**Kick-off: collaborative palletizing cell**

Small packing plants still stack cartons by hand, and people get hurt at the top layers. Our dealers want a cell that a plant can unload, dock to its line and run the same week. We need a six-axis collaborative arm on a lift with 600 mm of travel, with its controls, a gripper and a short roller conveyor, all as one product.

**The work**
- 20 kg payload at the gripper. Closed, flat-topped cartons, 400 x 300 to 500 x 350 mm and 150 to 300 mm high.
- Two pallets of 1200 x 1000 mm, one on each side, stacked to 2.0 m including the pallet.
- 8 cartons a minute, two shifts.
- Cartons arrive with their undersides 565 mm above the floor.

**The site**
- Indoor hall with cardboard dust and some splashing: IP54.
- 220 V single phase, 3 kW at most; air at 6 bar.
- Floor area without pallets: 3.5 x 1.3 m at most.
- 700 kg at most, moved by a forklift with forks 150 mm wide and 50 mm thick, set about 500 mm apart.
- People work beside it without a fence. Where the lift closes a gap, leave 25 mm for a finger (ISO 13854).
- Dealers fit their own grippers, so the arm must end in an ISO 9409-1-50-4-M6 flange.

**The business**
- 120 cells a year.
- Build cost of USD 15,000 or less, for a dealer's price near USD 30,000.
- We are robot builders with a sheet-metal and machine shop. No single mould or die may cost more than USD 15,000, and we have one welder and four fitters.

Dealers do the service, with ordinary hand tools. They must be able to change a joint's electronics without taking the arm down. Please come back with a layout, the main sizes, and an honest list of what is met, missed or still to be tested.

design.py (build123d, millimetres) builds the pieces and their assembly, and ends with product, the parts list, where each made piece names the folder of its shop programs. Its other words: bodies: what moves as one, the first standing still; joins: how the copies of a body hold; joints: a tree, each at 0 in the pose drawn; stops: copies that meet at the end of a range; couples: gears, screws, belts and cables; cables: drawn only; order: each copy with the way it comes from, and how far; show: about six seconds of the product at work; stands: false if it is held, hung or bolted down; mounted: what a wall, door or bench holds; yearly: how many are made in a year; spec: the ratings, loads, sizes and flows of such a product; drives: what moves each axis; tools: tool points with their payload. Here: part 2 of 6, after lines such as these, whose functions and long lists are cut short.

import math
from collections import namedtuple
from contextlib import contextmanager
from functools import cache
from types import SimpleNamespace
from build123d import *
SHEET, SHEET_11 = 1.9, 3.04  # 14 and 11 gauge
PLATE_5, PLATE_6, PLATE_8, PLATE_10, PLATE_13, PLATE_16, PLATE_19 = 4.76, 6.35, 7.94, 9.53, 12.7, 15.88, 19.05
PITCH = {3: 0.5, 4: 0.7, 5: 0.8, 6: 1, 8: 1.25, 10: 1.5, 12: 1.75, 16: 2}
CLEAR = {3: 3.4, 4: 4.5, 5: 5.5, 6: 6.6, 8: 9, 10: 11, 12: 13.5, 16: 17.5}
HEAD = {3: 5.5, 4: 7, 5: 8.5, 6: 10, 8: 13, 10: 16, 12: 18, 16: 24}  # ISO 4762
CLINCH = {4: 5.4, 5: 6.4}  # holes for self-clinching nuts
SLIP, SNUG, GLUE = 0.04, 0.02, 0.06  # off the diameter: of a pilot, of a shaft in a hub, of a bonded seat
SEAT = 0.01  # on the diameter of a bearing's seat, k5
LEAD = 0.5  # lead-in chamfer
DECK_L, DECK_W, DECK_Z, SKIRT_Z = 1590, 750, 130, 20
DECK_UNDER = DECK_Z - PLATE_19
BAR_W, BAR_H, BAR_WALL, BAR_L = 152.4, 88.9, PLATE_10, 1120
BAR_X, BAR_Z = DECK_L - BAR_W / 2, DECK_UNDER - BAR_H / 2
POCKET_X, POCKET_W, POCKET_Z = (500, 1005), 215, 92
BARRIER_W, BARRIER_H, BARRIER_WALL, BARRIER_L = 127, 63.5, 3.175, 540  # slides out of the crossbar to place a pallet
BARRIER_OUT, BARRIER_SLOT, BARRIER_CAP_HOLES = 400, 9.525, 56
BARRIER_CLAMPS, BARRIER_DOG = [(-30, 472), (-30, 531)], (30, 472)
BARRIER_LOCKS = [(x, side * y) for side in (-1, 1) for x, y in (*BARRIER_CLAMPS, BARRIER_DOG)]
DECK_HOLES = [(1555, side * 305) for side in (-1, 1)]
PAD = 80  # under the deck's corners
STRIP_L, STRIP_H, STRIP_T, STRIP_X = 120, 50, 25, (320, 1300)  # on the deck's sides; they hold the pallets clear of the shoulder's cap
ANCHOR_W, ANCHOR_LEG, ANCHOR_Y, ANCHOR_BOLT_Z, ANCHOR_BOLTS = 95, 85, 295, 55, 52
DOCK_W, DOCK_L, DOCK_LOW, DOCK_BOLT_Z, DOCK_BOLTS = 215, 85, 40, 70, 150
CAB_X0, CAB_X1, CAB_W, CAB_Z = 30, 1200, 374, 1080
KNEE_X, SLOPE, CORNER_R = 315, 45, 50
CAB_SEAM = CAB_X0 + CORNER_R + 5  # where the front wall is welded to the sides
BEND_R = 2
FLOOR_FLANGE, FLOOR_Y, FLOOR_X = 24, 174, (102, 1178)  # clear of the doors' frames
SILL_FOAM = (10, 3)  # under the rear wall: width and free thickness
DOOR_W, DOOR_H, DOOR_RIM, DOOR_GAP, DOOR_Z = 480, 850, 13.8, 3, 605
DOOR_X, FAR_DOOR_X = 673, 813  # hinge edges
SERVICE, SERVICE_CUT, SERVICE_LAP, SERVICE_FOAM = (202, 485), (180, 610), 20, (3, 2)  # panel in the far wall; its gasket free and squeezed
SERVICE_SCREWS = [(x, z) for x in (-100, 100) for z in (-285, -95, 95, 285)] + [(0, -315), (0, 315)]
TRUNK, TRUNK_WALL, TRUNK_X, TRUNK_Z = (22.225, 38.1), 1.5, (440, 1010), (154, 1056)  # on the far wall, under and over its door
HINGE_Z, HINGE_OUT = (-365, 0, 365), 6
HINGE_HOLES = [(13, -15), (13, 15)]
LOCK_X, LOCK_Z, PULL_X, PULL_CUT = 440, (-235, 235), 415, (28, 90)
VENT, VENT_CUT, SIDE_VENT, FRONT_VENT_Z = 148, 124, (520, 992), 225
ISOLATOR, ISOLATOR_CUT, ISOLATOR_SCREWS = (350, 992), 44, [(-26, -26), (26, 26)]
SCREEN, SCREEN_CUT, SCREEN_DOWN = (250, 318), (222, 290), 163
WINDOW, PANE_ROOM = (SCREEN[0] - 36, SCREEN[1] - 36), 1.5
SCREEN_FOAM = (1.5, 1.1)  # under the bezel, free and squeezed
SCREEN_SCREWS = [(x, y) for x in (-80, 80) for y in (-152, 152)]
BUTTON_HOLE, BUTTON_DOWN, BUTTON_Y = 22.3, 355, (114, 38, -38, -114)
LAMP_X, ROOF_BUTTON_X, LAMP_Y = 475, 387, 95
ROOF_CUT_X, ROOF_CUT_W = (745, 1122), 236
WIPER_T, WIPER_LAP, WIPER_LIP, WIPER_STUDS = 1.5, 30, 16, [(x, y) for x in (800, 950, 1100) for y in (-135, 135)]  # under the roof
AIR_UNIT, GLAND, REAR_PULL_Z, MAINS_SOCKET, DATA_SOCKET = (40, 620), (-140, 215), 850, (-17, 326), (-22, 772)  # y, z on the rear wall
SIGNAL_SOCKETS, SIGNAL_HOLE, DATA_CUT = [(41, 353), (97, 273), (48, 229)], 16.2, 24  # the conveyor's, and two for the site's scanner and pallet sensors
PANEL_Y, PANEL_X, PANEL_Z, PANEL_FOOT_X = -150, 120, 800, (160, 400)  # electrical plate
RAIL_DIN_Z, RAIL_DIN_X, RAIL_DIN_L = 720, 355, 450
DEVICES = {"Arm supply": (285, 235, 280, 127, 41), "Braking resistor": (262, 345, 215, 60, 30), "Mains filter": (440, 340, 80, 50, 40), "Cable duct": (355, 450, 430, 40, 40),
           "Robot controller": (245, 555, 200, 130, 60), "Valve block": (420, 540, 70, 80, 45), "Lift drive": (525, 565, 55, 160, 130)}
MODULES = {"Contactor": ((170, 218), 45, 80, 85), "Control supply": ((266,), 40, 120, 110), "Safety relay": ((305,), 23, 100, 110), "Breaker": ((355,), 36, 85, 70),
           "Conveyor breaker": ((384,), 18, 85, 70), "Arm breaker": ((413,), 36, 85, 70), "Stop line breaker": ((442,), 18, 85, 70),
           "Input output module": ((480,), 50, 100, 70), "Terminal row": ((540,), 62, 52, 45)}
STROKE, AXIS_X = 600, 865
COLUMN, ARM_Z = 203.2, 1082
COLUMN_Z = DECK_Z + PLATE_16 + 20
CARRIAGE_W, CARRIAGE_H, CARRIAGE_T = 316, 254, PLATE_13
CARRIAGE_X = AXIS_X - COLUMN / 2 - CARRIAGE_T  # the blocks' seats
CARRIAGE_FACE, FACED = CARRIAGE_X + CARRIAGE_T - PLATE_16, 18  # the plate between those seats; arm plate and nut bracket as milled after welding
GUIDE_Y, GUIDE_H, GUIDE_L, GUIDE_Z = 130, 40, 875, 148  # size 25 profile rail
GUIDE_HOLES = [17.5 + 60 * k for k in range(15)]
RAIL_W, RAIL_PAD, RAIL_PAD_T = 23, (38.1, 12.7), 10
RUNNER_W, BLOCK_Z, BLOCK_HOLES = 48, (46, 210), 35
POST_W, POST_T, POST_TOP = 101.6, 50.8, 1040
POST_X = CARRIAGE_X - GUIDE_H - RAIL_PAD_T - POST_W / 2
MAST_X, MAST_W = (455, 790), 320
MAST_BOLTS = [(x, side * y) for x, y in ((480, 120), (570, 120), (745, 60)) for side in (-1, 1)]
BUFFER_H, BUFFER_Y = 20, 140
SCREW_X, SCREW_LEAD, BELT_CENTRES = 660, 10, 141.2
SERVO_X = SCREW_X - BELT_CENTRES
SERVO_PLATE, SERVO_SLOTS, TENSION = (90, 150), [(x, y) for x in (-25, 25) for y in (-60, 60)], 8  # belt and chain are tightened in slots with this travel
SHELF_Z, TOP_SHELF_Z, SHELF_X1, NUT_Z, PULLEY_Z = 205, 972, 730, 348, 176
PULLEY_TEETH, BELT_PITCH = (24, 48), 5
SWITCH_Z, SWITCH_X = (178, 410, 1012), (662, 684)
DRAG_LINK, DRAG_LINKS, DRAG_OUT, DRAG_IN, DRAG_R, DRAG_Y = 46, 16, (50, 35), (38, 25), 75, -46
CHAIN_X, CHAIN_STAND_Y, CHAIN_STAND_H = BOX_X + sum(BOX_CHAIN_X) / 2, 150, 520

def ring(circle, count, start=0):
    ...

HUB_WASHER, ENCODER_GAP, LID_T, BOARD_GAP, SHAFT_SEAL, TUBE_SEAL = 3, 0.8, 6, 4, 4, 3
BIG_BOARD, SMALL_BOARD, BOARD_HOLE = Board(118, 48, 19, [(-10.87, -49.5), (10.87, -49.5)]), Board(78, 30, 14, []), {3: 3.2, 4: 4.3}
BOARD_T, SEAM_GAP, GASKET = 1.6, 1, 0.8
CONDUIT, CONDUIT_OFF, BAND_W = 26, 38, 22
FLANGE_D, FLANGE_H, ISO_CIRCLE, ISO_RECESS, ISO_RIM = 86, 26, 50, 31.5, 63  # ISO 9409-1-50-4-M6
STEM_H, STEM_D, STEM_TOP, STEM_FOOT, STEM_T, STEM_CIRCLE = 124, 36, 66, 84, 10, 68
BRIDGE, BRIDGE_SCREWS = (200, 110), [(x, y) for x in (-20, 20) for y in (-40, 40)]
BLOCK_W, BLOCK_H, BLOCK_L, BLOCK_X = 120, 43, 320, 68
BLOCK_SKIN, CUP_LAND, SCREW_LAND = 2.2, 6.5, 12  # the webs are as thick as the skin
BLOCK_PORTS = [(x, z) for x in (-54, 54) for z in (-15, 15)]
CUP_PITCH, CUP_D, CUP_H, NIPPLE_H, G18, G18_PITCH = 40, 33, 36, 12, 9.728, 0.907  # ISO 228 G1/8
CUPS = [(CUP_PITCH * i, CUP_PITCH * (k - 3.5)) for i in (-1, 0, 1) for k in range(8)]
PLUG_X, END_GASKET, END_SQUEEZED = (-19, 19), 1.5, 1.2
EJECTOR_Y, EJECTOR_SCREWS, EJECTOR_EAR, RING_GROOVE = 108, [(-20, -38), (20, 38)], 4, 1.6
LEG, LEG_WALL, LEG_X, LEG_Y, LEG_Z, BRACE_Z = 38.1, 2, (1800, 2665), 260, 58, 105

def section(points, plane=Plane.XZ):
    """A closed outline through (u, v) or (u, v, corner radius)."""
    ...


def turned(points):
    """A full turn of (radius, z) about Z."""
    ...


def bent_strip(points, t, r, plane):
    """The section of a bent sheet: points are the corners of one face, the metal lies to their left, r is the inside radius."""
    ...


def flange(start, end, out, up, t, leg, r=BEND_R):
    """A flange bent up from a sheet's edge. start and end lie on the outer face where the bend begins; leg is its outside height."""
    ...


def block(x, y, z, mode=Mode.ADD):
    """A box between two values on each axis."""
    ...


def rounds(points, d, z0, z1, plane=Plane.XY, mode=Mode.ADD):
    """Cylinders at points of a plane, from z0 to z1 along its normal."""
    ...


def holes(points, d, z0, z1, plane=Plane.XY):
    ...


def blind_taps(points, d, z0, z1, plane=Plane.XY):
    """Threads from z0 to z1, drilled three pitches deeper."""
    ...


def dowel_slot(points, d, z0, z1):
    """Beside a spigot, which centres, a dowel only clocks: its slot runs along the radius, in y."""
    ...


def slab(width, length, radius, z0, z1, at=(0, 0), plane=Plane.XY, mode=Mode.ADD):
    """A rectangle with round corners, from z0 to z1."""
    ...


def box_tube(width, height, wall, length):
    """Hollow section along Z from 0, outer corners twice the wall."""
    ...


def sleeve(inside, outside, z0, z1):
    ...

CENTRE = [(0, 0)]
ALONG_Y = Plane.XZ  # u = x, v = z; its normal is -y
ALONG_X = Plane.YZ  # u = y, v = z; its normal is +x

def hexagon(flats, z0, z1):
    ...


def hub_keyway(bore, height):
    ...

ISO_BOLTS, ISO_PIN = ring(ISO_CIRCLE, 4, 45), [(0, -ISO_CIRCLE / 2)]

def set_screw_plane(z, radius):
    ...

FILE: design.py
def carrier_outline(s):
    """From its feet on z = 0."""
    b, r, bore, lid = s.steady, s.carrier / 2, s.carrier_bore / 2, s.lid_z - s.carrier_z
    seat, lip = (b.outside - 0.02) / 2, b.outside / 2 - b.width / 4  # the ring is pressed in
    return [(bore + LEAD, 0), (r, 0), (r, lid + LID_T - LEAD), (r - LEAD, lid + LID_T), (lip, lid + LID_T), (lip, lid + b.width), (seat, lid + b.width), (seat, lid + LEAD), (seat + LEAD, lid), (bore, lid), (bore, LEAD)]


def make_board_carrier(s):
    """A lid on four legs, centred on the bearing plate. It holds the wire tube's bearing, and leads the power stage's heat into the motor case and the housing."""
    lid, wide, long = s.lid_z - s.carrier_z, (-s.window / 2, s.window / 2), (-s.carrier, s.carrier)
    with BuildPart() as carrier:
        turned(carrier_outline(s))
        block(wide, long, (0, lid), Mode.SUBTRACT)
        block(long, wide, (0, lid), Mode.SUBTRACT)
        holes(s.posts, CLEAR[s.post], 0, lid + LID_T)
    return carrier.part


def make_gap_pad(s):
    """Between the carrier and the board, under the transistors; drawn free."""
    with BuildPart() as pad:
        slab(*s.gap_pad, 1, 0, BOARD_GAP + 0.5, at=(0, -(s.steady.outside + s.gap_pad[1]) / 2 + 0.5))
    return pad.part


FLAT = 0.8  # depth of the flats for set screws


def rotor_shaft_outline(s):
    b, bore, end, front = s.bearing, s.tube / 2 + 0.75, s.hub_z + 3, s.front_z + s.front.width
    nose, seat, magnet = (s.nose - SNUG) / 2, (b.bore + SEAT) / 2, (b.shoulder - 2 - GLUE) / 2
    return [(bore, s.shaft_z), (nose - LEAD, s.shaft_z), (nose, s.shaft_z + LEAD), (nose, s.gear_h - 3), (seat - 0.3, s.gear_h - 3), (seat, s.gear_h - 2.5), (seat, front),
            (b.shoulder / 2, front), (b.shoulder / 2, s.stator_z), (magnet, s.stator_z), (magnet, s.rear_z), (seat, s.rear_z), (seat, s.brake_z - 2 * LEAD), (seat - 0.3, s.brake_z - LEAD),
            (nose, s.brake_z - LEAD), (nose, end - LEAD), (nose - LEAD, end), (bore, end)]


def shaft_flats(s):
    return [(s.shaft_z, s.shaft_z + s.hub_h - 1), (s.hub_z - 7, s.hub_z)]


def make_rotor_shaft(s):
    with BuildPart() as shaft:
        turned(rotor_shaft_outline(s))
        for span in shaft_flats(s):
            block((s.nose / 2 - FLAT, s.nose), (-s.nose, s.nose), span, Mode.SUBTRACT)
    return shaft.part


def make_stator(s):
    z0, z1, bore, r = s.stator_z, s.stator_z + s.stack, s.rotor / 2 + 0.5, (s.stator - GLUE) / 2
    with BuildPart() as stator:
        turned([(bore, z0), (bore + 1, z0), (bore + 1, z0 - s.turns, 1), (r - 3, z0 - s.turns, 1), (r - 3, z0), (r - LEAD, z0), (r, z0 + LEAD), (r, z1), (r - 3, z1), (r - 3, z1 + s.turns, 1), (bore + 1, z1 + s.turns, 1), (bore + 1, z1), (bore, z1)])
    return stator.part


def make_ring(inside, outside, height):
    """A plain ring standing on z = 0: magnet rotor, encoder ring, wave spring as fitted, washer."""
    with BuildPart() as plain:
        turned([(inside / 2 + 0.3, 0), (outside / 2, 0), (outside / 2, height), (inside / 2, height), (inside / 2, 0.3)])
    return plain.part


def make_race(b, outer):
    """One ring of a bearing; the outer one takes in the balls or rollers and the shields."""
    split = (b.bore + 0.32 * (b.outside - b.bore)) / 2
    with BuildPart() as race:
        if outer:
            land = b.outside / 2 - 0.16 * (b.outside - b.bore)
            turned([(split + 0.05, 0.3), (land, 0.3), (land, 0), (b.outside / 2 - 0.3, 0), (b.outside / 2, 0.3), (b.outside / 2, b.width - 0.3), (b.outside / 2 - 0.3, b.width), (land, b.width), (land, b.width - 0.3), (split + 0.05, b.width - 0.3),
                    (split + 0.05, b.width / 2 + 1), (split - 0.5, b.width / 2 + 1), (split - 0.5, b.width / 2 - 1), (split + 0.05, b.width / 2 - 1)])
        else:
            turned([(b.bore / 2, 0.3), (b.bore / 2 + 0.3, 0), (split, 0), (split, b.width / 2 - 1.02), (split - 0.55, b.width / 2 - 1.02), (split - 0.55, b.width / 2 + 1.02), (split, b.width / 2 + 1.02), (split, b.width),
                    (b.bore / 2 + 0.3, b.width), (b.bore / 2, b.width - 0.3)])
    return race.part


def disc_room(s):
    """Radius of the slot in which a brake's disc runs."""
    return (s.brake_circle - CLEAR[s.brake_bolt]) / 2 - 0.8


def make_brake(s):
    """Coil, springs, armature and end plate."""
    bore, slot = s.hub / 2 + 0.5, disc_room(s)
    with BuildPart() as brake:
        turned([(bore, 0), (s.brake / 2, 0), (s.brake / 2, s.brake_h), (bore, s.brake_h), (bore, s.brake_h - 2.5), (slot, s.brake_h - 2.5), (slot, s.brake_h - 6), (bore, s.brake_h - 6)])
        holes(s.brake_bolts, CLEAR[s.brake_bolt], 0, s.brake_h)
    return brake.part


def make_brake_disc(s, keyed=False):
    """Its hub bears on the inner ring of the bearing below."""
    hub, disc, nose, foot = s.hub / 2, disc_room(s) - 0.5, s.nose / 2, s.nose / 2 + 1.8
    with BuildPart() as rotor:
        turned([(nose, 0), (foot, 0), (foot, 0.5), (hub, 0.5), (hub, s.brake_h - 5.85), (disc, s.brake_h - 5.85), (disc, s.brake_h - 2.65), (hub, s.brake_h - 2.65), (hub, s.brake_h + 6), (nose, s.brake_h + 6)])
        holes(CENTRE, s.post, 0, s.hub, set_screw_plane(s.brake_h + 3, 0))
        if keyed:
            hub_keyway(s.nose, s.brake_h + 6)
    return rotor.part


def make_encoder_reader(s):
    """Stands on three legs on the brake, between the rotor's ring and the output's."""
    with BuildPart() as reader:
        sleeve(s.tube + 3, s.brake, 0, BOARD_T)
        rounds(s.brake_bolts, 6, s.brake_z + s.brake_h - s.reader_z, 0)
        holes(s.brake_bolts, CLEAR[3], -s.brake_h, BOARD_T)
    return reader.part


def sockets(board):
    """Where the keyed sockets stand on a drive board. Power and data come in on one side, tube or port, and go on from the other; the wrist's thinner lead has a fused socket."""
    r = board.d / 2
    at = {"tube power": (0.78, -0.2), "port power": (0.78, 0.2), "tube data": (-0.78, -0.2), "port data": (-0.78, 0.2), "motor": (0, -0.8), "brake": (0.22, 0.6), "encoder": (-0.2, 0.6),
          "stop line": (0.58, 0), "wrist power": (0.38, -0.73)}
    return {name: (round(u * r, 1), round(v * r, 1)) for name, (u, v) in at.items()}


def make_drive_board(s):
    with BuildPart() as board:
        sleeve(s.board.bore, s.board.d, 0, BOARD_T)
        block((-s.board.d, s.board.d), (s.board.flat, s.board.d), (0, BOARD_T), Mode.SUBTRACT)
        holes(s.posts, BOARD_HOLE[s.post], 0, BOARD_T)
        if s.board.pegs:
            holes(s.board.pegs, 3, 0, BOARD_T)
    return board.part


TIE_T = 1.52


def make_cable_plate(s):
    """The cables are tied to it where they leave the wire tube, so that their twist doesn't reach the plugs."""
    with BuildPart() as plate:
        with BuildSketch():
            Circle(s.tube / 2 + 7)
            for angle in (45, -45):
                SlotCenterToCenter(s.post_circle, 2 * s.post + 2, rotation=angle)
            Circle(s.tube / 2 + 2, mode=Mode.SUBTRACT)
        extrude(amount=TIE_T)
        holes(s.posts, CLEAR[s.post], 0, TIE_T)
    return plate.part


def make_spacer(d, height):
    return make_ring(d + 0.3, HEAD[d], height)


# ================================================================ conduit clamps
def make_band(tube):
    """Steel band round a link, with its ears and the saddle for the holder toward +x."""
    with BuildPart() as band:
        rounds(CENTRE, tube + 3, -BAND_W / 2, BAND_W / 2)
        block((0, tube / 2 + 12), (-9, 9), (-BAND_W / 2, BAND_W / 2))
        block((-tube / 2 - 11, 0), (-5, 5), (-BAND_W / 2, BAND_W / 2))
        rounds([(-tube / 2 - 6, 0), (tube / 2 + 6.5, 0)], 8, -13, 13, ALONG_Y)
        holes(CENTRE, tube, -BAND_W, BAND_W)
    return band.part


def make_conduit_holder(reach):
    """Stands on x = 0; the conduit runs along z at reach."""
    with BuildPart() as holder:
        slab(38, 40, 7, -12, 12, at=(reach, 0))
        block((0, reach), (-12, 12), (-12, 12))
        holes([(reach, 0)], CONDUIT + 2, -12, 12)
    return holder.part


# ================================================================ gripper
def stem_outline():
    top, foot, r, pilot = STEM_TOP / 2, STEM_FOOT / 2, STEM_D / 2, (ISO_RECESS - SLIP) / 2
    return [(11, 4), (pilot - LEAD, 4), (pilot, 4 - LEAD), (pilot, 0), (top, 0), (top, -STEM_T), (r, -STEM_T), (r, STEM_T - STEM_H), (foot, STEM_T - STEM_H), (foot, -STEM_H),
            (15, -STEM_H), (15, LEAD - 3 - STEM_H), (15 - LEAD, -3 - STEM_H), (11, -3 - STEM_H)]


STEM_BOLTS = ring(STEM_CIRCLE, 4)


def make_stem():
    with BuildPart() as stem:
        turned(stem_outline())
        holes(ISO_BOLTS, CLEAR[6], 0, -STEM_T)
        dowel_slot(ISO_PIN, 6, 0, -STEM_T)
        holes(ISO_BOLTS, 8, STEM_T - STEM_H, -STEM_H)  # for the driver
        holes(STEM_BOLTS, CLEAR[6], STEM_T - STEM_H, -STEM_H)
    return stem.part


def make_bridge_plate():
    with BuildPart() as plate:
        slab(*BRIDGE, 8, 0, PLATE_6)
        holes(CENTRE, 30.6, 0, PLATE_6)
        holes(STEM_BOLTS, 6, 0, PLATE_6)
        holes([(side * BLOCK_X + x, y) for side in (-1, 1) for x, y in BRIDGE_SCREWS], CLEAR[5], 0, PLATE_6)
    return plate.part


def block_section():
    """Outline and three chambers of the extrusion, about its middle: a thin skin with three lands for the cups, and two for blind threads that stand on webs.
    The chambers join round the webs' ends, in the end gaskets' windows."""
    w, h, web = BLOCK_W / 2, BLOCK_H / 2, BLOCK_SKIN / 2
    wall, skin, floor, roof, land = w - BLOCK_SKIN, h - BLOCK_SKIN, CUP_LAND - h, h - SCREW_LAND, BRIDGE_SCREWS[-1][0]
    side = [(w - 1.5, -h), (w, 1.5 - h), (w, -2), (w - 1.5, -1.5), (w - 1.5, 1.5), (w, 2), (w, h - 1.5), (w - 1.5, h)]
    middle = [(7.5, floor), (8.5, -skin), (land - web, -skin), (land - web, roof), (land - 5, roof), (land - 6, skin)]
    outer = [(land + web, -skin), (CUP_PITCH - 8.5, -skin), (CUP_PITCH - 7.5, floor), (w - 10.5, floor), (w - 9.5, -10.5), (wall, -10.5), (wall, -4), (wall - 1.5, -3),
             (wall - 1.5, 3), (wall, 4), (wall, 10.5), (w - 9.5, 10.5), (w - 10.5, skin), (land + 6, skin), (land + 5, roof), (land + web, roof)]
    other_side, other_middle, other_outer = ([(-x, z) for x, z in half[::-1]] for half in (side, middle, outer))
    return side + other_side, [middle + other_middle, outer, other_outer]


def make_vacuum_block():
    outline, chambers = block_section()
    with BuildPart() as body:
        extrude(section(outline), BLOCK_L / 2, both=True)
        for chamber in chambers:
            extrude(section(chamber), BLOCK_L / 2, both=True, mode=Mode.SUBTRACT)
        holes(BLOCK_PORTS, 4 - PITCH[4], -BLOCK_L / 2, BLOCK_L / 2, ALONG_Y)
        for end in (-1, 1):
            holes(BLOCK_PORTS, 4, end * BLOCK_L / 2, end * (BLOCK_L / 2 - 12), ALONG_Y)
        holes(CUPS, G18, -BLOCK_H / 2, 0)
        blind_taps(BRIDGE_SCREWS, 5, BLOCK_H / 2, BLOCK_H / 2 - 7)
        blind_taps([(x, EJECTOR_Y + y) for x, y in EJECTOR_SCREWS], 4, BLOCK_H / 2, BLOCK_H / 2 - 7.5)
        holes([(0, EJECTOR_Y)], 9, 0, BLOCK_H / 2)
    return body.part


def make_end_plate():
    with BuildPart() as plate:
        slab(BLOCK_W + 2, BLOCK_H + 2, 4, 0, PLATE_6)
        holes(BLOCK_PORTS, CLEAR[4], 0, PLATE_6)
        holes([(x, 0) for x in PLUG_X], G18, 0, PLATE_6)
    return plate.part


def make_end_gasket():
    with BuildPart() as gasket:
        slab(BLOCK_W, BLOCK_H, 3, 0, END_GASKET)
        slab(BLOCK_W - 26, BLOCK_H - 2 * CUP_LAND, 3, 0, END_GASKET, mode=Mode.SUBTRACT)
        holes(BLOCK_PORTS, CLEAR[4], 0, END_GASKET)
    return gasket.part


def make_plug():
    with BuildPart() as plug:
        rounds(CENTRE, G18, -6, 0)
        add(hexagon(5, -4, 0), mode=Mode.SUBTRACT)
    return plug.part


def make_nipple():
    """Hangs from z = 0; its barb catches behind the cup's neck. Through its 0.6 restrictor a cup that misses the carton loses 2.5 l/min."""
    with BuildPart() as nipple:
        add(hexagon(15, -NIPPLE_H, 0))
        rounds(CENTRE, G18, 0, 6)
        turned([(0, -NIPPLE_H), (5, -NIPPLE_H), (5, -NIPPLE_H - 9), (6, -NIPPLE_H - 9), (4.5, -NIPPLE_H - 12), (0, -NIPPLE_H - 12)])
        holes(CENTRE, 4, -NIPPLE_H - 12, 4)
        holes(CENTRE, 0.6, 4, 6)
    return nipple.part


def make_cup():
    """Bellows of two and a half folds, hanging from z = 0."""
    r, grip = CUP_D / 2, 4.85  # its neck is stretched 3% over the nipple
    outside = [(10, 0), (10, -9), (r, -14), (10.5, -19), (r, -24), (10.5, -29), (r, -CUP_H)]
    with BuildPart() as cup:
        turned([(grip, 0), *outside, *[(x - 2.5, z) for x, z in outside[:0:-1]], (grip, -9)])
    return cup.part


def make_ejector():
    with BuildPart() as ejector:
        slab(32, 98, 4, 0, 23)
        slab(24, 30, 3, 23, 31, at=(0, 12))  # vacuum switch
        rounds([(-8, -22), (8, -22)], 12, 23, 35)  # push-in fittings: vacuum and blow-off
        for x, y in EJECTOR_SCREWS:
            slab(12, 10, 3, 0, EJECTOR_EAR, at=(0.95 * x, y))
        holes(EJECTOR_SCREWS, CLEAR[4], 0, EJECTOR_EAR)
        holes(CENTRE, 17.2, 0, RING_GROOVE)
        rounds(CENTRE, 12, 0, RING_GROOVE)
        holes(CENTRE, 9, 0, 12)
    return ejector.part


def make_o_ring(bore, cord):
    with BuildPart() as o_ring:
        Torus((bore + cord) / 2, cord / 2)
    return o_ring.part


# ================================================================ deck
PAD_AT = [(x + PAD / 2, side * (DECK_W / 2 - PLATE_10 - PAD / 2)) for x in (PLATE_13, POCKET_X[1] + POCKET_W + PLATE_10) for side in (-1, 1)]
FLOOR_SCREWS = [(x, side * FLOOR_Y) for side in (-1, 1) for x in FLOOR_X]
DECK_EARTH_AT = [(1150, 40), (380, 110)]  # screws for earth wires only, on bare metal
PANEL_FEET = [(x, PANEL_Y + 22) for x in PANEL_FOOT_X]
STAND_FEET = [(CHAIN_X + x, CHAIN_STAND_Y - 55) for x in (-20, 20)]
ANCHOR_HOLES = [(side * ANCHOR_Y + y, ANCHOR_BOLT_Z) for side in (-1, 1) for y in (-ANCHOR_BOLTS / 2, ANCHOR_BOLTS / 2)]
DOCK_Y = (-DOCK_BOLTS / 2, DOCK_BOLTS / 2)
DOCK_HOLES, DOCK_X, DOCK_Z = [(y, DOCK_BOLT_Z) for y in DOCK_Y], LEG_X[0] - LEG / 2, BRACE_Z + LEG / 2
SKIRT_L = DECK_L - BAR_W


def make_deck_plate():
    half = [(0, DECK_W / 2, 6), (SKIRT_L, DECK_W / 2, 8), (SKIRT_L, BAR_L / 2, 6), (DECK_L, BAR_L / 2, 6)]
    with BuildPart() as plate:
        extrude(section([*half, *[(x, -y, r) for x, y, r in half[::-1]]], Plane.XY), PLATE_19)
        holes([(BAR_X + x, y) for x, y in BARRIER_LOCKS], 18, 0, PLATE_19)
        holes(DECK_HOLES, 6, 0, PLATE_19)
        holes(MAST_BOLTS, 16, 0, PLATE_19)
        holes(FLOOR_SCREWS + PANEL_FEET + STAND_FEET + DECK_EARTH_AT, 6, 0, PLATE_19)
    return plate.part


def make_skirt():
    notches = [p for x in POCKET_X for p in ((x, SKIRT_Z), (x, POCKET_Z, 5), (x + POCKET_W, POCKET_Z, 5), (x + POCKET_W, SKIRT_Z))]
    with BuildPart() as skirt:
        extrude(section([(0, SKIRT_Z), *notches, (SKIRT_L, SKIRT_Z), (SKIRT_L, DECK_UNDER), (0, DECK_UNDER)], Plane.XY), PLATE_10)
    return skirt.part


def make_rib(front=False):
    """The walls of the fork pockets; the front one carries two anchor brackets."""
    with BuildPart() as rib:
        block((PLATE_10 - DECK_W / 2, DECK_W / 2 - PLATE_10), (SKIRT_Z, DECK_UNDER), (0, PLATE_13 if front else PLATE_10))
        if front:
            holes(ANCHOR_HOLES, 12, 0, PLATE_13)
    return rib.part


def make_foot_pad():
    with BuildPart() as pad:
        block((-PAD / 2, PAD / 2), (-PAD / 2, PAD / 2), (0, PLATE_19))
        holes(CENTRE, 16, 0, PLATE_19)
    return pad.part


def make_pallet_strip():
    """Lies against y = 0, its top on z = 0, flush with the deck's"""
    with BuildPart() as strip:
        block((-STRIP_L / 2, STRIP_L / 2), (0, STRIP_T), (-STRIP_H, 0))
    return strip.part


def make_crossbar():
    """Along Z about its middle; +y is up and -x the rear."""
    with BuildPart() as bar:
        slab(BAR_W, BAR_H, 2 * BAR_WALL, -BAR_L / 2, BAR_L / 2)
        slab(BAR_W - 2 * BAR_WALL, BAR_H - 2 * BAR_WALL, BAR_WALL, -BAR_L / 2, BAR_L / 2, mode=Mode.SUBTRACT)
        holes([(-x, y) for x, y in BARRIER_LOCKS], 8, 0, -BAR_H, ALONG_Y)
        holes([(z - BAR_Z, y) for y, z in DOCK_HOLES], 8, 0, -BAR_W, ALONG_X)
    return bar.part


def barrier_slot():
    """Where the slot's ends lie along the tube: alike from both ends, so that one piece serves both sides."""
    end = BARRIER_L - BARRIER_OUT - (BAR_L / 2 - BARRIER_DOG[1]) - 4
    return end, BARRIER_L - end


def make_barrier():
    """+y is up. A dog screw in its slot stops it while both clamp screws still bear on it."""
    z0, z1 = barrier_slot()
    with BuildPart() as barrier:
        box_tube(BARRIER_W, BARRIER_H, BARRIER_WALL, BARRIER_L)
        with BuildSketch(ALONG_Y):
            with Locations((BARRIER_DOG[0], BARRIER_L / 2)):
                SlotOverall(z1 - z0, BARRIER_SLOT, rotation=90)
        extrude(amount=-BARRIER_H, mode=Mode.SUBTRACT)
    return barrier.part


def make_barrier_cap():
    with BuildPart() as cap:
        slab(BARRIER_W + 8, BARRIER_H + 6, 12, 0, PLATE_8)
        holes([(-BARRIER_CAP_HOLES / 2, 0), (BARRIER_CAP_HOLES / 2, 0)], 5, 0, PLATE_8)
    return cap.part


def make_anchor_bracket():
    """Its upright lies against x = 0 and its toe points to -x."""
    with BuildPart() as bracket:
        extrude(bent_strip([(-ANCHOR_LEG, 0), (0, 0), (0, ANCHOR_LEG)], PLATE_8, 10, ALONG_Y), ANCHOR_W / 2, both=True)
        fillet(bracket.edges().filter_by(Axis.Z).group_by(Axis.X)[0] + bracket.edges().filter_by(Axis.X).group_by(Axis.Z)[-1], 14)
        holes([(y, ANCHOR_BOLT_Z) for y in (-ANCHOR_BOLTS / 2, ANCHOR_BOLTS / 2)], CLEAR[12], 0, -PLATE_8, ALONG_X)
        holes([(-58, 0)], 14, 0, PLATE_8)  # for an M12 floor anchor
    return bracket.part


def make_docking_bracket():
    """Ties the conveyor's low cross tie to the crossbar, and so fixes the pick point. The leads lie in its trough"""
    riser = DOCK_X - DOCK_L
    faces = [(DOCK_X, DOCK_Z - LEG), (DOCK_X, DOCK_Z), (riser, DOCK_Z), (riser, DOCK_LOW + SHEET_11), (DECK_L + SHEET_11, DOCK_LOW + SHEET_11), (DECK_L + SHEET_11, DOCK_BOLT_Z + 20)]
    with BuildPart() as bracket:
        extrude(bent_strip(faces, SHEET_11, 4, ALONG_Y), DOCK_W / 2, both=True)
        holes(DOCK_HOLES, CLEAR[8], DECK_L, DECK_L + SHEET_11, ALONG_X)
        holes([(y, BRACE_Z) for y in DOCK_Y], CLEAR[6], DOCK_X - SHEET_11, DOCK_X, ALONG_X)
    return bracket.part


def make_deck_foot():
    """Low, so that a spanner reaches its hexagon under the skirt"""
    with BuildPart() as foot:
        turned([(0, 0), (32, 0), (32, 5), (24, 8), (8, 8), (8, 60), (0, 60)])
        add(hexagon(24, 8, 16))
    return foot.part


def make_levelling_foot(d, length):
    """Stands on z = 0."""
    with BuildPart() as foot:
        turned([(0, 0), (32, 0), (32, 8), (24, 16), (d / 2 + 2, 20), (d / 2, 20), (d / 2, length), (0, length)])
        add(hexagon(1.5 * d, 20, 28))
    return foot.part


# ================================================================ cabinet
ON_SLOPE = Plane((KNEE_X, 0, CAB_Z), x_dir=(math.cos(math.radians(SLOPE)), 0, math.sin(math.radians(SLOPE))), z_dir=(-math.sin(math.radians(SLOPE)), 0, math.cos(math.radians(SLOPE))))
ROOF_UNDER = CAB_Z - SHEET
NEAR_DOOR = Pos(DOOR_X, -CAB_W / 2, DOOR_Z)  # x along the door from its hinges, y inward
FAR_DOOR = Pos(FAR_DOOR_X, CAB_W / 2, DOOR_Z) * Rot(0, 0, 180)
ROOF_HOLES = [(x, side * LAMP_Y) for x in (LAMP_X, ROOF_BUTTON_X) for side in (-1, 1)]
AIR_SCREWS = [(AIR_UNIT[0] + y, AIR_UNIT[1] + 45) for y in (-32, 32)]


def under_slope(x):
    return CAB_Z - SHEET / math.cos(math.radians(SLOPE)) + (x - KNEE_X) * math.tan(math.radians(SLOPE))


def make_side_wall(side):
    """side -1: the wall with the isolator and the vent; +1: the far one"""
    y, heel = side * CAB_W / 2, DECK_Z + BEND_R + SHEET
    knee = KNEE_X + SHEET * math.tan(math.radians(SLOPE / 2))
    door = (NEAR_DOOR if side < 0 else FAR_DOOR).position.X
    inward = (-y, -y + side * SHEET)
    with BuildPart() as wall:
        extrude(section([(CAB_SEAM, heel), (CAB_X1, heel), (CAB_X1, ROOF_UNDER), (knee, ROOF_UNDER, BEND_R + 1), (CAB_SEAM, under_slope(CAB_SEAM))], ALONG_Y.offset(-y)), SHEET, dir=(0, -side, 0))
        flange((CAB_SEAM, y, heel), (CAB_X1, y, heel), (0, 0, -1), (0, -side, 0), SHEET, FLOOR_FLANGE)
        slab(DOOR_W + 2 * DOOR_GAP, DOOR_H + 2 * DOOR_GAP, 2, *inward, at=(door - side * DOOR_W / 2, DOOR_Z), plane=ALONG_Y, mode=Mode.SUBTRACT)
        holes([(door + side * (DOOR_GAP / 2 + u), DOOR_Z + z + v) for z in HINGE_Z for u, v in HINGE_HOLES], CLINCH[4], *inward, ALONG_Y)
        holes([(x, side * FLOOR_Y) for x in FLOOR_X], CLEAR[6], DECK_Z, DECK_Z + SHEET)
        if side < 0:
            slab(VENT_CUT, VENT_CUT, 1, *inward, at=SIDE_VENT, plane=ALONG_Y, mode=Mode.SUBTRACT)
            holes([ISOLATOR], ISOLATOR_CUT, *inward, ALONG_Y)
            holes([(ISOLATOR[0] + u, ISOLATOR[1] + v) for u, v in ISOLATOR_SCREWS], CLEAR[4], *inward, ALONG_Y)
        else:
            slab(*SERVICE_CUT, 5, *inward, at=SERVICE, plane=ALONG_Y, mode=Mode.SUBTRACT)
            holes([(SERVICE[0] + u, SERVICE[1] + v) for u, v in SERVICE_SCREWS], CLINCH[4], *inward, ALONG_Y)
    return wall.part


def make_sill_strip():
    """Between the side walls' flanges, under the rear wall; drawn free"""
    half = CAB_W / 2 - FLOOR_FLANGE
    with BuildPart() as strip:
        block((-SILL_FOAM[0], 0), (-half, half), (0, SILL_FOAM[1]))
    return strip.part


def make_service_panel(t, window=False):
    """Over the left half of the electrical plate."""
    with BuildPart() as panel:
        slab(*[side + 2 * SERVICE_LAP for side in SERVICE_CUT], 8, 0, t)
        if window:
            slab(*SERVICE_CUT, 5, 0, t, mode=Mode.SUBTRACT)
        holes(SERVICE_SCREWS, CLEAR[4], 0, t)
    return panel.part


def make_trunking():
    """Takes the leads past the lift's carriage"""
    with BuildPart() as trunking:
        box_tube(*TRUNK, TRUNK_WALL, TRUNK_X[1] - TRUNK_X[0])
    return trunking.part


def make_trunking_bush():
    """Pushed into the end, which lies on z = 0"""
    w, h = (side - 2 * TRUNK_WALL for side in TRUNK)
    with BuildPart() as bush:
        slab(*TRUNK, 2 * TRUNK_WALL, 0, 2)
        slab(w, h, TRUNK_WALL, -8, 0)
        slab(w - 1.2, h - 1.2, 1, -8, 2, mode=Mode.SUBTRACT)
    return bush.part


def make_front_wall():
    """Rolled round both corners; its top edge follows the slope."""
    half = CAB_W / 2
    with BuildLine() as plan:
        FilletPolyline((CAB_SEAM, half, DECK_Z), (CAB_X0, half, DECK_Z), (CAB_X0, -half, DECK_Z), (CAB_SEAM, -half, DECK_Z), radius=CORNER_R)
    over = Solid.make_box(2 * CAB_Z, 2 * CAB_Z, CAB_Z, Plane(ON_SLOPE.location * Pos(-CAB_Z, -CAB_Z, -SHEET)))
    outside = Shell([Face.extrude(edge, (0, 0, CAB_Z)).cut(over).face() for edge in plan.edges()])
    inward = -SHEET * math.copysign(1, -outside.faces().sort_by(Axis.X)[0].normal_at().X)
    with BuildPart() as wall:
        add(Solid.thicken(outside, inward))
        slab(VENT_CUT, VENT_CUT, 1, CAB_X0, CAB_X0 + SHEET, at=(0, FRONT_VENT_Z), plane=ALONG_X, mode=Mode.SUBTRACT)
    return wall.part


def make_rear_wall():
    half, low = CAB_W / 2 - SHEET, DECK_Z + SHEET
    with BuildPart() as wall:
        extrude(section([(-half, low, BEND_R + 1), (half, low, BEND_R + 1), (half, ROOF_UNDER), (-half, ROOF_UNDER)], Plane.XY), SHEET)
        holes([GLAND, MAINS_SOCKET], BUTTON_HOLE, 0, SHEET)
        holes(SIGNAL_SOCKETS, SIGNAL_HOLE, 0, SHEET)
        slab(DATA_CUT, DATA_CUT, 1, 0, SHEET, at=DATA_SOCKET, mode=Mode.SUBTRACT)
        holes(AIR_SCREWS, CLINCH[4], 0, SHEET)
        holes([AIR_UNIT], 16, 0, SHEET)
        slab(*PULL_CUT[::-1], 1, 0, SHEET, at=(0, REAR_PULL_Z), mode=Mode.SUBTRACT)
    return wall.part


def make_roof():
    """Roof and sloping control panel in one."""
    along = 1 / math.cos(math.radians(SLOPE))
    down = (KNEE_X - CAB_X0) * along + SHEET * math.tan(math.radians(SLOPE))
    tip = ON_SLOPE.from_local_coords((-down, 0, 0))
    with BuildPart() as roof:
        extrude(bent_strip([(CAB_X1, CAB_Z), (KNEE_X, CAB_Z), (tip.X, tip.Z)], SHEET, BEND_R, ALONG_Y), CAB_W / 2, both=True)
        with BuildSketch(ON_SLOPE) as corners:
            with Locations((-down, 0)):
                Rectangle(2 * CORNER_R * along, CAB_W + 10)
            with Locations((CORNER_R * along - down, 0)):
                Rectangle(2 * CORNER_R * along, CAB_W - 2 * CORNER_R, mode=Mode.SUBTRACT)
                with Locations((0, CAB_W / 2 - CORNER_R), (0, CORNER_R - CAB_W / 2)):
                    Ellipse(CORNER_R * along, CORNER_R, mode=Mode.SUBTRACT)
        extrude(corners.sketch, 2 * SHEET, both=True, mode=Mode.SUBTRACT)
        slab(*SCREEN_CUT, 2, -SHEET, 0, at=(-SCREEN_DOWN, 0), plane=ON_SLOPE, mode=Mode.SUBTRACT)
        holes([(x - SCREEN_DOWN, y) for x, y in SCREEN_SCREWS], CLEAR[4], -SHEET, 0, ON_SLOPE)
        holes([(-BUTTON_DOWN, y) for y in BUTTON_Y], BUTTON_HOLE, -SHEET, 0, ON_SLOPE)
        holes(ROOF_HOLES, BUTTON_HOLE, ROOF_UNDER, CAB_Z)
        slab(ROOF_CUT_X[1] - ROOF_CUT_X[0], ROOF_CUT_W, 5, ROOF_UNDER, CAB_Z, at=(sum(ROOF_CUT_X) / 2, 0), mode=Mode.SUBTRACT)
    return roof.part


def make_wiper(t, lip):
    """Shuts the roof's opening round column and drag chain: the rubber sheet, or with its lip left out the frame under it"""
    with BuildPart() as wiper:
        slab(ROOF_CUT_X[1] - ROOF_CUT_X[0] + 2 * WIPER_LAP, ROOF_CUT_W + 2 * WIPER_LAP, 8, 0, t, at=(sum(ROOF_CUT_X) / 2, 0))
        slab(COLUMN - 0.6 + 2 * lip, COLUMN - 0.6 + 2 * lip, 2 * PLATE_6 - 0.3, 0, t, at=(AXIS_X, 0), mode=Mode.SUBTRACT)
        slab(DRAG_OUT[0] + 2 + 2 * lip, DRAG_OUT[1] + 2 + 2 * lip, 2, 0, t, at=(CHAIN_X, DRAG_Y), mode=Mode.SUBTRACT)
        holes(WIPER_STUDS, 8 if lip else 14, 0, t)  # wide, so that it can be centred on the column
    return wiper.part


def tray(x, y, z, t, rim, up, r=BEND_R):
    """A sheet whose outer face lies at z, with all four edges bent to the side up (+1 or -1)."""
    heel = r + t
    corners = [(x[0] + heel, y[0] + heel, z), (x[1] - heel, y[0] + heel, z), (x[1] - heel, y[1] - heel, z), (x[0] + heel, y[1] - heel, z)]
    block((x[0] + heel, x[1] - heel), (y[0] + heel, y[1] - heel), (z, z + up * t))
    for a, b, out in zip(corners, corners[1:] + corners[:1], ((0, -1, 0), (1, 0, 0), (0, 1, 0), (-1, 0, 0))):
        flange(a, b, out, (0, 0, up), t, rim, r)


def make_door():
    """Its face lies on z = 0 and looks to +z; x runs from the hinges."""
    with BuildPart() as door:
        tray((0, DOOR_W), (-DOOR_H / 2, DOOR_H / 2), 0, SHEET, DOOR_RIM, -1)
        holes([(u - DOOR_GAP / 2, z + v) for z in HINGE_Z for u, v in HINGE_HOLES], CLINCH[4], -SHEET, 0)
        holes([(LOCK_X, z) for z in LOCK_Z], BUTTON_HOLE, -SHEET, 0)
        slab(*PULL_CUT, 1, -SHEET, 0, at=(PULL_X, 0), mode=Mode.SUBTRACT)
    return door.part


STOP_ANGLE, STOP_WALL = 19.05, 3.175
STOP_DEPTH, STOP_OUT = SHEET + STOP_ANGLE, DOOR_GAP + STOP_WALL


def make_door_stop(edge):
    """One side of the mitred frame behind a door's edge of that length. The door shuts against it and the cams reach behind it"""
    end = edge / 2 + STOP_OUT
    with BuildPart() as stop:
        extrude(section([(0, 0), (STOP_ANGLE, 0), (STOP_ANGLE, STOP_WALL), (STOP_WALL, STOP_WALL), (STOP_WALL, STOP_ANGLE), (0, STOP_ANGLE)], Plane.XY), end, both=True)
        for side in (-1, 1):
            extrude(section([(0, side * end), (STOP_ANGLE, side * end), (STOP_ANGLE, side * (end - STOP_ANGLE))]), STOP_ANGLE, both=True, mode=Mode.SUBTRACT)
    return stop.part


def make_door_seal():
    """All round the door, drawn free; the door's rim sinks 2 into it"""
    with BuildPart() as seal:
        slab(DOOR_W + 4, DOOR_H + 4, 1, 0, 6)
        slab(DOOR_W - 24, DOOR_H - 24, 1, 0, 6, mode=Mode.SUBTRACT)
    return seal.part


def make_corner_seal():
    """Shuts the gap between two of a door's rims, so that they bear on the seal all round."""
    heel = BEND_R + SHEET
    with BuildPart() as seal:
        revolve(section([(0, 0), (heel, 0, heel - 0.1), (heel, -DOOR_RIM), (0, -DOOR_RIM)]), Axis.Z, 90)
    return seal.part

def make_hinge_leaf(side):
    """The pin lies along y at HINGE_OUT; side -1 is the wall's leaf with the pin, +1 the door's."""
    along = Plane((0, 0, HINGE_OUT), x_dir=(1, 0, 0), z_dir=(0, 1, 0))
    with BuildPart() as leaf:
        slab(15, 48, 2, 0, 5, at=(side * 13, 0))
        for span in [(-8.8, 8.8)] if side > 0 else [(-24, -9), (9, 24)]:
            rounds(CENTRE, 10, *span, along)
            block((0, side * 8), span, (2, 5))
        rounds(CENTRE, 5 + 0.1 * (side > 0), -9, 9, along, Mode.SUBTRACT if side > 0 else Mode.ADD)
        with Locations(*[(side * u, v, 5) for u, v in HINGE_HOLES]):
            CounterSinkHole(CLEAR[4] / 2, 4.5, 5, 90)
    return leaf.part


def make_lock_body():
    with BuildPart() as body:
        turned([(6, 5), (12, 5), (14, 3), (14, 0), (11, 0), (11, -16), (6, -16)])
    return body.part


def make_lock_spindle():
    with BuildPart() as spindle:
        rounds(CENTRE, 11.9, -STOP_DEPTH, 4)
        block((-4, 4), (-4, 4), (-STOP_DEPTH - 2.8, -STOP_DEPTH))
        block((-1, 1), (-4, 4), (1, 4), Mode.SUBTRACT)
        holes(CENTRE, 6, -STOP_DEPTH - 3, 8 - STOP_DEPTH)
    return spindle.part


def make_lock_cam():
    with BuildPart() as cam:
        slab(48, 18, 6, -3, 0, at=(14, 0))
        block((-4.05, 4.05), (-4.05, 4.05), (-3, 0), Mode.SUBTRACT)
        for side in (-1, 1):  # ramps draw the door onto its seal
            extrude(section([(side * 3, 0), (side * 9, 0), (side * 9, -2.4)], ALONG_X.offset(12)), 26, dir=(1, 0, 0), mode=Mode.SUBTRACT)
        extrude(section([(32, 0), (38, 0), (38, -2.4)], ALONG_Y), 9, both=True, mode=Mode.SUBTRACT)
    return cam.part


def barbs(width, length):
    """Two catches with lead-ins that spring out behind the sheet, on a body of that width."""
    for side in (-1, 1):
        x = side * width / 2
        extrude(section([(x - side, -SHEET), (x + side * 0.7, -SHEET), (x, -SHEET - 5), (x - side, -SHEET - 5)], ALONG_Y), length / 2, both=True)


def make_flush_pull():
    w, h = PULL_CUT[0] - 0.4, PULL_CUT[1] - 0.4
    with BuildPart() as pull:
        slab(w + 8, h + 10, 2, 0, 1.5)
        slab(w, h, 1.5, -14, 0)
        barbs(w, 20)
        slab(w - 3, h - 3, 1, -12.5, 1.5, mode=Mode.SUBTRACT)
    return pull.part


FAN_SCREWS = [(-52.5, -52.5), (52.5, 52.5)]


def make_vent():
    """Louvred filter grille that snaps into the wall."""
    body, slats = VENT_CUT - 0.4, 11
    with BuildPart() as vent:
        slab(VENT, VENT, 3, 0, 4)
        slab(body, body, 1.5, -14, 0)
        barbs(body, 30)
        slab(body - 4, body - 4, 1, -14, 1.5, mode=Mode.SUBTRACT)
        for x, y in FAN_SCREWS:
            block((x - 8, x + 8), (y - 8, y + 8), (-14, 1.5))
        for k in range(slats):
            y = (k - slats / 2) * 12.5
            extrude(section([(y + 5, 4), (y + 12.5, 4), (y + 3, 10), (y + 1, 10)], ALONG_X), VENT / 2 - 3, both=True)
            if 1 < k < slats - 1:
                block((-42, 42), (y + 0.5, y + 4.5), (1, 4), Mode.SUBTRACT)
        holes(FAN_SCREWS, 4, -14, -2)
    return vent.part


def make_fan():
    """120 mm"""
    with BuildPart() as fan:
        slab(120, 120, 5, 0, 25)
        holes(CENTRE, 114, 0, 25)
        rounds(CENTRE, 44, 0, 23)
        for angle in (0, 60, 120):
            with Locations(Pos(0, 0, 12) * Rot(0, 0, angle) * Rot(30, 0, 0)):
                Box(116, 26, 1.5)
        holes(FAN_SCREWS, CLEAR[4], 0, 25)
    return fan.part


def make_screen():
    with BuildPart() as screen:
        slab(*SCREEN, 4, 0, 7)
        slab(SCREEN_CUT[0] - 1, SCREEN_CUT[1] - 1, 3, -42, 0)
        slab(*WINDOW, 2, 5, 7, mode=Mode.SUBTRACT)
        holes(SCREEN_SCREWS, 4, 0, 5.5)
    return screen.part


def make_screen_seal():
    """Between bezel and cabinet, drawn free"""
    with BuildPart() as seal:
        slab(*SCREEN, 4, 0, SCREEN_FOAM[0])
        slab(*SCREEN_CUT, 2, 0, SCREEN_FOAM[0], mode=Mode.SUBTRACT)
        holes(SCREEN_SCREWS, CLEAR[4], 0, SCREEN_FOAM[0])
    return seal.part


def make_screen_gasket():
    with BuildPart() as gasket:  # adhesive foam tape under the pane
        slab(*WINDOW, 2, 5, 5.5)
        slab(WINDOW[0] - 16, WINDOW[1] - 16, 2, 5, 5.5, mode=Mode.SUBTRACT)
    return gasket.part


def make_screen_glass():
    with BuildPart() as glass:
        slab(WINDOW[0] - 2 * PANE_ROOM, WINDOW[1] - 2 * PANE_ROOM, 1, 5.5, 6.7)
    return glass.part


def make_panel_part(head, bore=0):
    """What sits in a 22 mm panel hole: head is its outline above the panel, from the rim to the middle."""
    with BuildPart() as part:
        turned([(0, -38), (9.5, -38), (9.5, -14), (11, -14), (11, 0), *head])
        if bore:
            holes(CENTRE, bore, -38, 40)
    return part.part


BUTTON_HEAD = [(12.5, 0), (12.5, 1.5), (11, 2.5), (9, 2.5), (9, 2), (8, 2), (8, 3.2), (0, 3.2)]
STOP_HEAD = [(14.5, 0), (14.5, 9), (9, 9), (9, 15), (17, 15), (17, 22, 2), (10, 27, 10), (0, 27)]
LAMP_HEAD = [(22.5, 0), (22.5, 17), (0, 17)]
GLAND_HEAD = [(15, 0), (15, 6), (13, 6), (13, 9), (15, 9), (15, 22, 3), (9, 29), (0, 29)]
SOCKET_HEAD = [(14, 0), (14, 3), (8, 3), (8, 13), (0, 13)]


def make_signal_socket():
    """IEC 61076-2-101, M12: no mains plug goes into it, nor its plug into the mains socket."""
    with BuildPart() as socket:
        turned([(0, -20), (6, -20), (6, -10), (8, -10), (8, 0), (10, 0), (10, 3), (6, 3), (6, 13), (0, 13)])
    return socket.part


def make_data_socket():
    """Network socket with its flap; it snaps into the wall."""
    body = DATA_CUT - 0.4
    with BuildPart() as socket:
        slab(body + 8, body + 14, 3, 0, 3)
        slab(body + 2, body + 6, 3, 3, 12)
        slab(body, body, 1.5, -24, 0)
        barbs(body, 10)
    return socket.part


def make_lamp_dome():
    with BuildPart() as dome:
        turned([(0, 17), (21.5, 17), (21.5, 42, 21), (0, 42)])
    return dome.part


def make_isolator():
    with BuildPart() as switch:
        slab(66, 66, 5, 0, 12)
        rounds(CENTRE, ISOLATOR_CUT - 1, -55, 0)
        holes(ISOLATOR_SCREWS, 4, 0, 9)
    return switch.part


def make_isolator_knob():
    with BuildPart() as knob:
        turned([(0, 12), (28, 12), (26, 25, 3), (0, 25)])
        slab(12, 60, 5, 24, 42, at=(0, -6))
    return knob.part


def make_air_unit():
    """Filter regulator with gauge and shut-off valve; y is up and z out of the wall."""
    upright = Plane((0, 0, 34), x_dir=(1, 0, 0), z_dir=(0, 1, 0))
    with BuildPart() as unit:
        slab(84, 30, 3, 0, 3, at=(0, 45))
        block((-24, 24), (-14, 50), (0, 58))
        rounds(CENTRE, 40, -105, -14, upright)
        rounds(CENTRE, 30, 50, 92, upright)
        rounds([(0, 18)], 42, 58, 74)
        rounds([(18, 34)], 26, -75, -24, ALONG_X)
        holes([(y - AIR_UNIT[0], z - AIR_UNIT[1]) for y, z in AIR_SCREWS], CLEAR[4], 0, 3)
    return unit.part


# ================================================================ electrical plate
PANEL_X1 = POST_X - POST_W / 2
PANEL_FACE = Plane((0, PANEL_Y + PLATE_5, 0), x_dir=(-1, 0, 0), z_dir=(0, 1, 0))
PANEL_STAY = [(-GUIDE_Y, z) for z in (470, 760)]
DIN_SCREWS = (-RAIL_DIN_L / 2 + 8, RAIL_DIN_L / 2 - 8)


def ears(width):
    return [(-width / 2 - 7, 0), (width / 2 + 7, 0)]


def make_electrical_plate():
    t, r, step = PLATE_5, 7.5, MAST_X[0] - 10
    heel = r + t
    with BuildPart() as plate:
        extrude(section([(PANEL_X, DECK_Z + heel), (step, DECK_Z + heel), (step, 175, 5), (PANEL_X1 - heel, 175), (PANEL_X1 - heel, PANEL_Z), (PANEL_X, PANEL_Z, 5)], ALONG_Y.offset(-PANEL_Y)), t, dir=(0, 1, 0))
        flange((PANEL_X, PANEL_Y, DECK_Z + heel), (step, PANEL_Y, DECK_Z + heel), (0, 0, -1), (0, 1, 0), t, 34, r)
        flange((PANEL_X1 - heel, PANEL_Y, 175), (PANEL_X1 - heel, PANEL_Y, PANEL_Z), (1, 0, 0), (0, 1, 0), t, 32, r)
        holes(PANEL_FEET, CLEAR[6], DECK_Z, DECK_Z + t)
        holes(PANEL_STAY, CLEAR[6], PANEL_X1 - t, PANEL_X1, ALONG_X)
        holes([(u - x, z) for x, z, w, _, _ in DEVICES.values() for u, _ in ears(w)] + [(u - RAIL_DIN_X, RAIL_DIN_Z) for u in DIN_SCREWS], 4, -t, 0, PANEL_FACE)
    return plate.part


def make_device(name):
    """A boxed unit with two fixing ears and a terminal ledge."""
    _, _, w, h, d = DEVICES[name]
    with BuildPart() as device:
        slab(w, h, 2, 0, d)
        slab(w + 26, 16, 3, 0, 2)
        block((4 - w / 2, w / 2 - 4), (-h / 2, 10 - h / 2), (d - 8, d), Mode.SUBTRACT)
        holes(ears(w), CLEAR[4], 0, 2)
    return device.part


def make_din_rail():
    """EN 60715 TH 35 x 7.5"""
    half = [(13.5, 0), (13.5, 6.5), (17.5, 6.5), (17.5, 7.5), (12.5, 7.5), (12.5, 1)]
    with BuildPart() as rail:
        extrude(section([*half, *[(-y, z) for y, z in half[::-1]]], ALONG_X), RAIL_DIN_L / 2, both=True)
        holes([(u, 0) for u in DIN_SCREWS], CLEAR[4], 0, 1)
    return rail.part


def make_module(name):
    """Clips onto the TH 35 rail."""
    _, w, h, d = MODULES[name]
    half = [(17.6, 7.5), (17.6, 6.45), (16.9, 6.45), (17.9, 3), (19.5, 3), (19.5, 7.6), (h / 2, 7.6), (h / 2, 0.7 * d), (22.5, 0.7 * d), (22.5, d)]
    with BuildPart() as module:
        extrude(section([*half, *[(-y, z) for y, z in half[::-1]]], ALONG_X), w / 2, both=True)
    return module.part


# ================================================================ lift
MAST_Z = DECK_Z + PLATE_16
SHELF_TOP, SUPPORT_Z = SHELF_Z + PLATE_13, TOP_SHELF_Z + PLATE_13
SERVO_Z = SHELF_TOP + PLATE_6
BUFFERS = [(CARRIAGE_X + CARRIAGE_T / 2, side * BUFFER_Y) for side in (-1, 1)]
SUPPORT_W, SUPPORT_PILOT, SUPPORT_BOLTS = 68, 57, ring(70, 4, 45)  # FK20 and FF20
SCREW_BRAKE = SimpleNamespace(nose=17, hub=32, post=4, brake=82, brake_h=24, brake_circle=70, brake_bolt=6, brake_bolts=SUPPORT_BOLTS)  # stands on the upper support
SCREW_BRAKE_Z, SCREW_SLOT = SUPPORT_Z + 10, 26  # the screw comes in from the side, with its nut, supports and brake on
SCREW_KEYS_Z, SERVO_KEY_Z = (PULLEY_Z + 17, SCREW_BRAKE_Z + 20), PULLEY_Z + 19.5
SERVO_BOLTS = ring(90, 4, 45)
NUT_BOLTS = [p for start in (45, 90, 135) for p in ring(51, 2, start)]  # DIN 69051
BLOCK_AT = [(side * GUIDE_Y, COLUMN_Z + z) for side in (-1, 1) for z in BLOCK_Z]
PULLEY_D = [teeth * BELT_PITCH / math.pi for teeth in PULLEY_TEETH]


def about(x, points):
    return [(x + u, v) for u, v in points]


def make_mast_base():
    with BuildPart() as plate:
        slab(MAST_X[1] - MAST_X[0], MAST_W, 8, 0, PLATE_16, at=(sum(MAST_X) / 2, 0))
        holes(MAST_BOLTS, CLEAR[16], 0, PLATE_16)
        holes(BUFFERS, 8, 0, PLATE_16)
    return plate.part


def make_post(near):
    """Stands on z = 0. The near one also carries the switches and the electrical plate."""
    with BuildPart() as post:
        box_tube(POST_W, POST_T, PLATE_6, POST_TOP - MAST_Z)
        holes([(0, GUIDE_Z + z - MAST_Z) for z in GUIDE_HOLES], 7, 0, POST_W, ALONG_X)  # for the tips of the rail's screws
        if near:
            holes([(x - POST_X, z - MAST_Z) for x in SWITCH_X for z in SWITCH_Z], 4, 0, -POST_T, ALONG_Y)
            holes([(0, z - MAST_Z) for _, z in PANEL_STAY], 6, 0, -POST_W, ALONG_X)
    return post.part


def make_rail_pad():
    """Welded along a post. Both pads get their seat, shoulder and threads in one set-up of the welded mast. The seat lies on z = 0 and runs along y."""
    half, top = RAIL_PAD[0] / 2, RAIL_PAD[1] - RAIL_PAD_T
    with BuildPart() as pad:
        block((-half, half), (0, GUIDE_L), (-RAIL_PAD_T, top))
        block((-RAIL_W / 2, half), (0, GUIDE_L), (0, top), Mode.SUBTRACT)
        holes([(0, y) for y in GUIDE_HOLES], 6, -RAIL_PAD_T, 0)
    return pad.part


def make_top_shelf():
    x0 = POST_X - POST_W / 2
    with BuildPart() as shelf:
        slab(SHELF_X1 - x0, 2 * GUIDE_Y - POST_T, 6, 0, PLATE_13, at=((x0 + SHELF_X1) / 2, 0))
        holes([(SCREW_X, 0)], SUPPORT_PILOT + 1, 0, PLATE_13)
        block((x0, SCREW_X), (-SCREW_SLOT / 2, SCREW_SLOT / 2), (0, PLATE_13), Mode.SUBTRACT)
        holes(about(SCREW_X, SUPPORT_BOLTS), 6, 0, PLATE_13)
    return shelf.part


def make_drive_shelf():
    x0, x1 = SERVO_X - 50, SHELF_X1
    with BuildPart() as shelf:
        slab(x1 - x0, 2 * GUIDE_Y - POST_T, 6, 0, PLATE_13, at=((x0 + x1) / 2, 0))
        holes([(SCREW_X, 0), (SERVO_X, 0)], SUPPORT_PILOT + 1, 0, PLATE_13)
        holes(about(SCREW_X, SUPPORT_BOLTS) + about(SERVO_X, SERVO_SLOTS), 6, 0, PLATE_13)
    return shelf.part


def slots(points, d, t, angle=0):
    with BuildSketch() as sketch:
        with Locations(*points):
            SlotCenterToCenter(TENSION, d, rotation=angle)
    extrude(sketch.sketch, t, mode=Mode.SUBTRACT)


def make_servo_plate():
    """Slides on the shelf to tighten the belt."""
    with BuildPart() as plate:
        slab(*SERVO_PLATE, 6, 0, PLATE_6)
        holes(CENTRE, 70.3, 0, PLATE_6)
        holes(SERVO_BOLTS, 6, 0, PLATE_6)
        slots(SERVO_SLOTS, CLEAR[6], PLATE_6)
    return plate.part


def make_mast_head():
    x0, x1, notch = POST_X - POST_W / 2 - 8, CARRIAGE_X + 26, CARRIAGE_X - 4
    half = [(x0, MAST_W / 2, 8), (x1, MAST_W / 2, 8), (x1, 116, 8), (notch, 116, 8)]
    with BuildPart() as head:
        extrude(section([*half, *[(x, -y, r) for x, y, r in half[::-1]]], Plane.XY), PLATE_16)
        holes([(SCREW_X, 0)], SCREW_BRAKE.brake + 8, 0, PLATE_16)  # the brake passes here when the screw is changed
        block((x0, SCREW_X), (-SCREW_BRAKE.brake / 2 - 4, SCREW_BRAKE.brake / 2 + 4), (0, PLATE_16), Mode.SUBTRACT)
        holes(BUFFERS, 8, 0, PLATE_16)
    return head.part


def make_column():
    with BuildPart() as column:
        box_tube(COLUMN, COLUMN, PLATE_6, ARM_Z - FACED - COLUMN_Z)
    return column.part
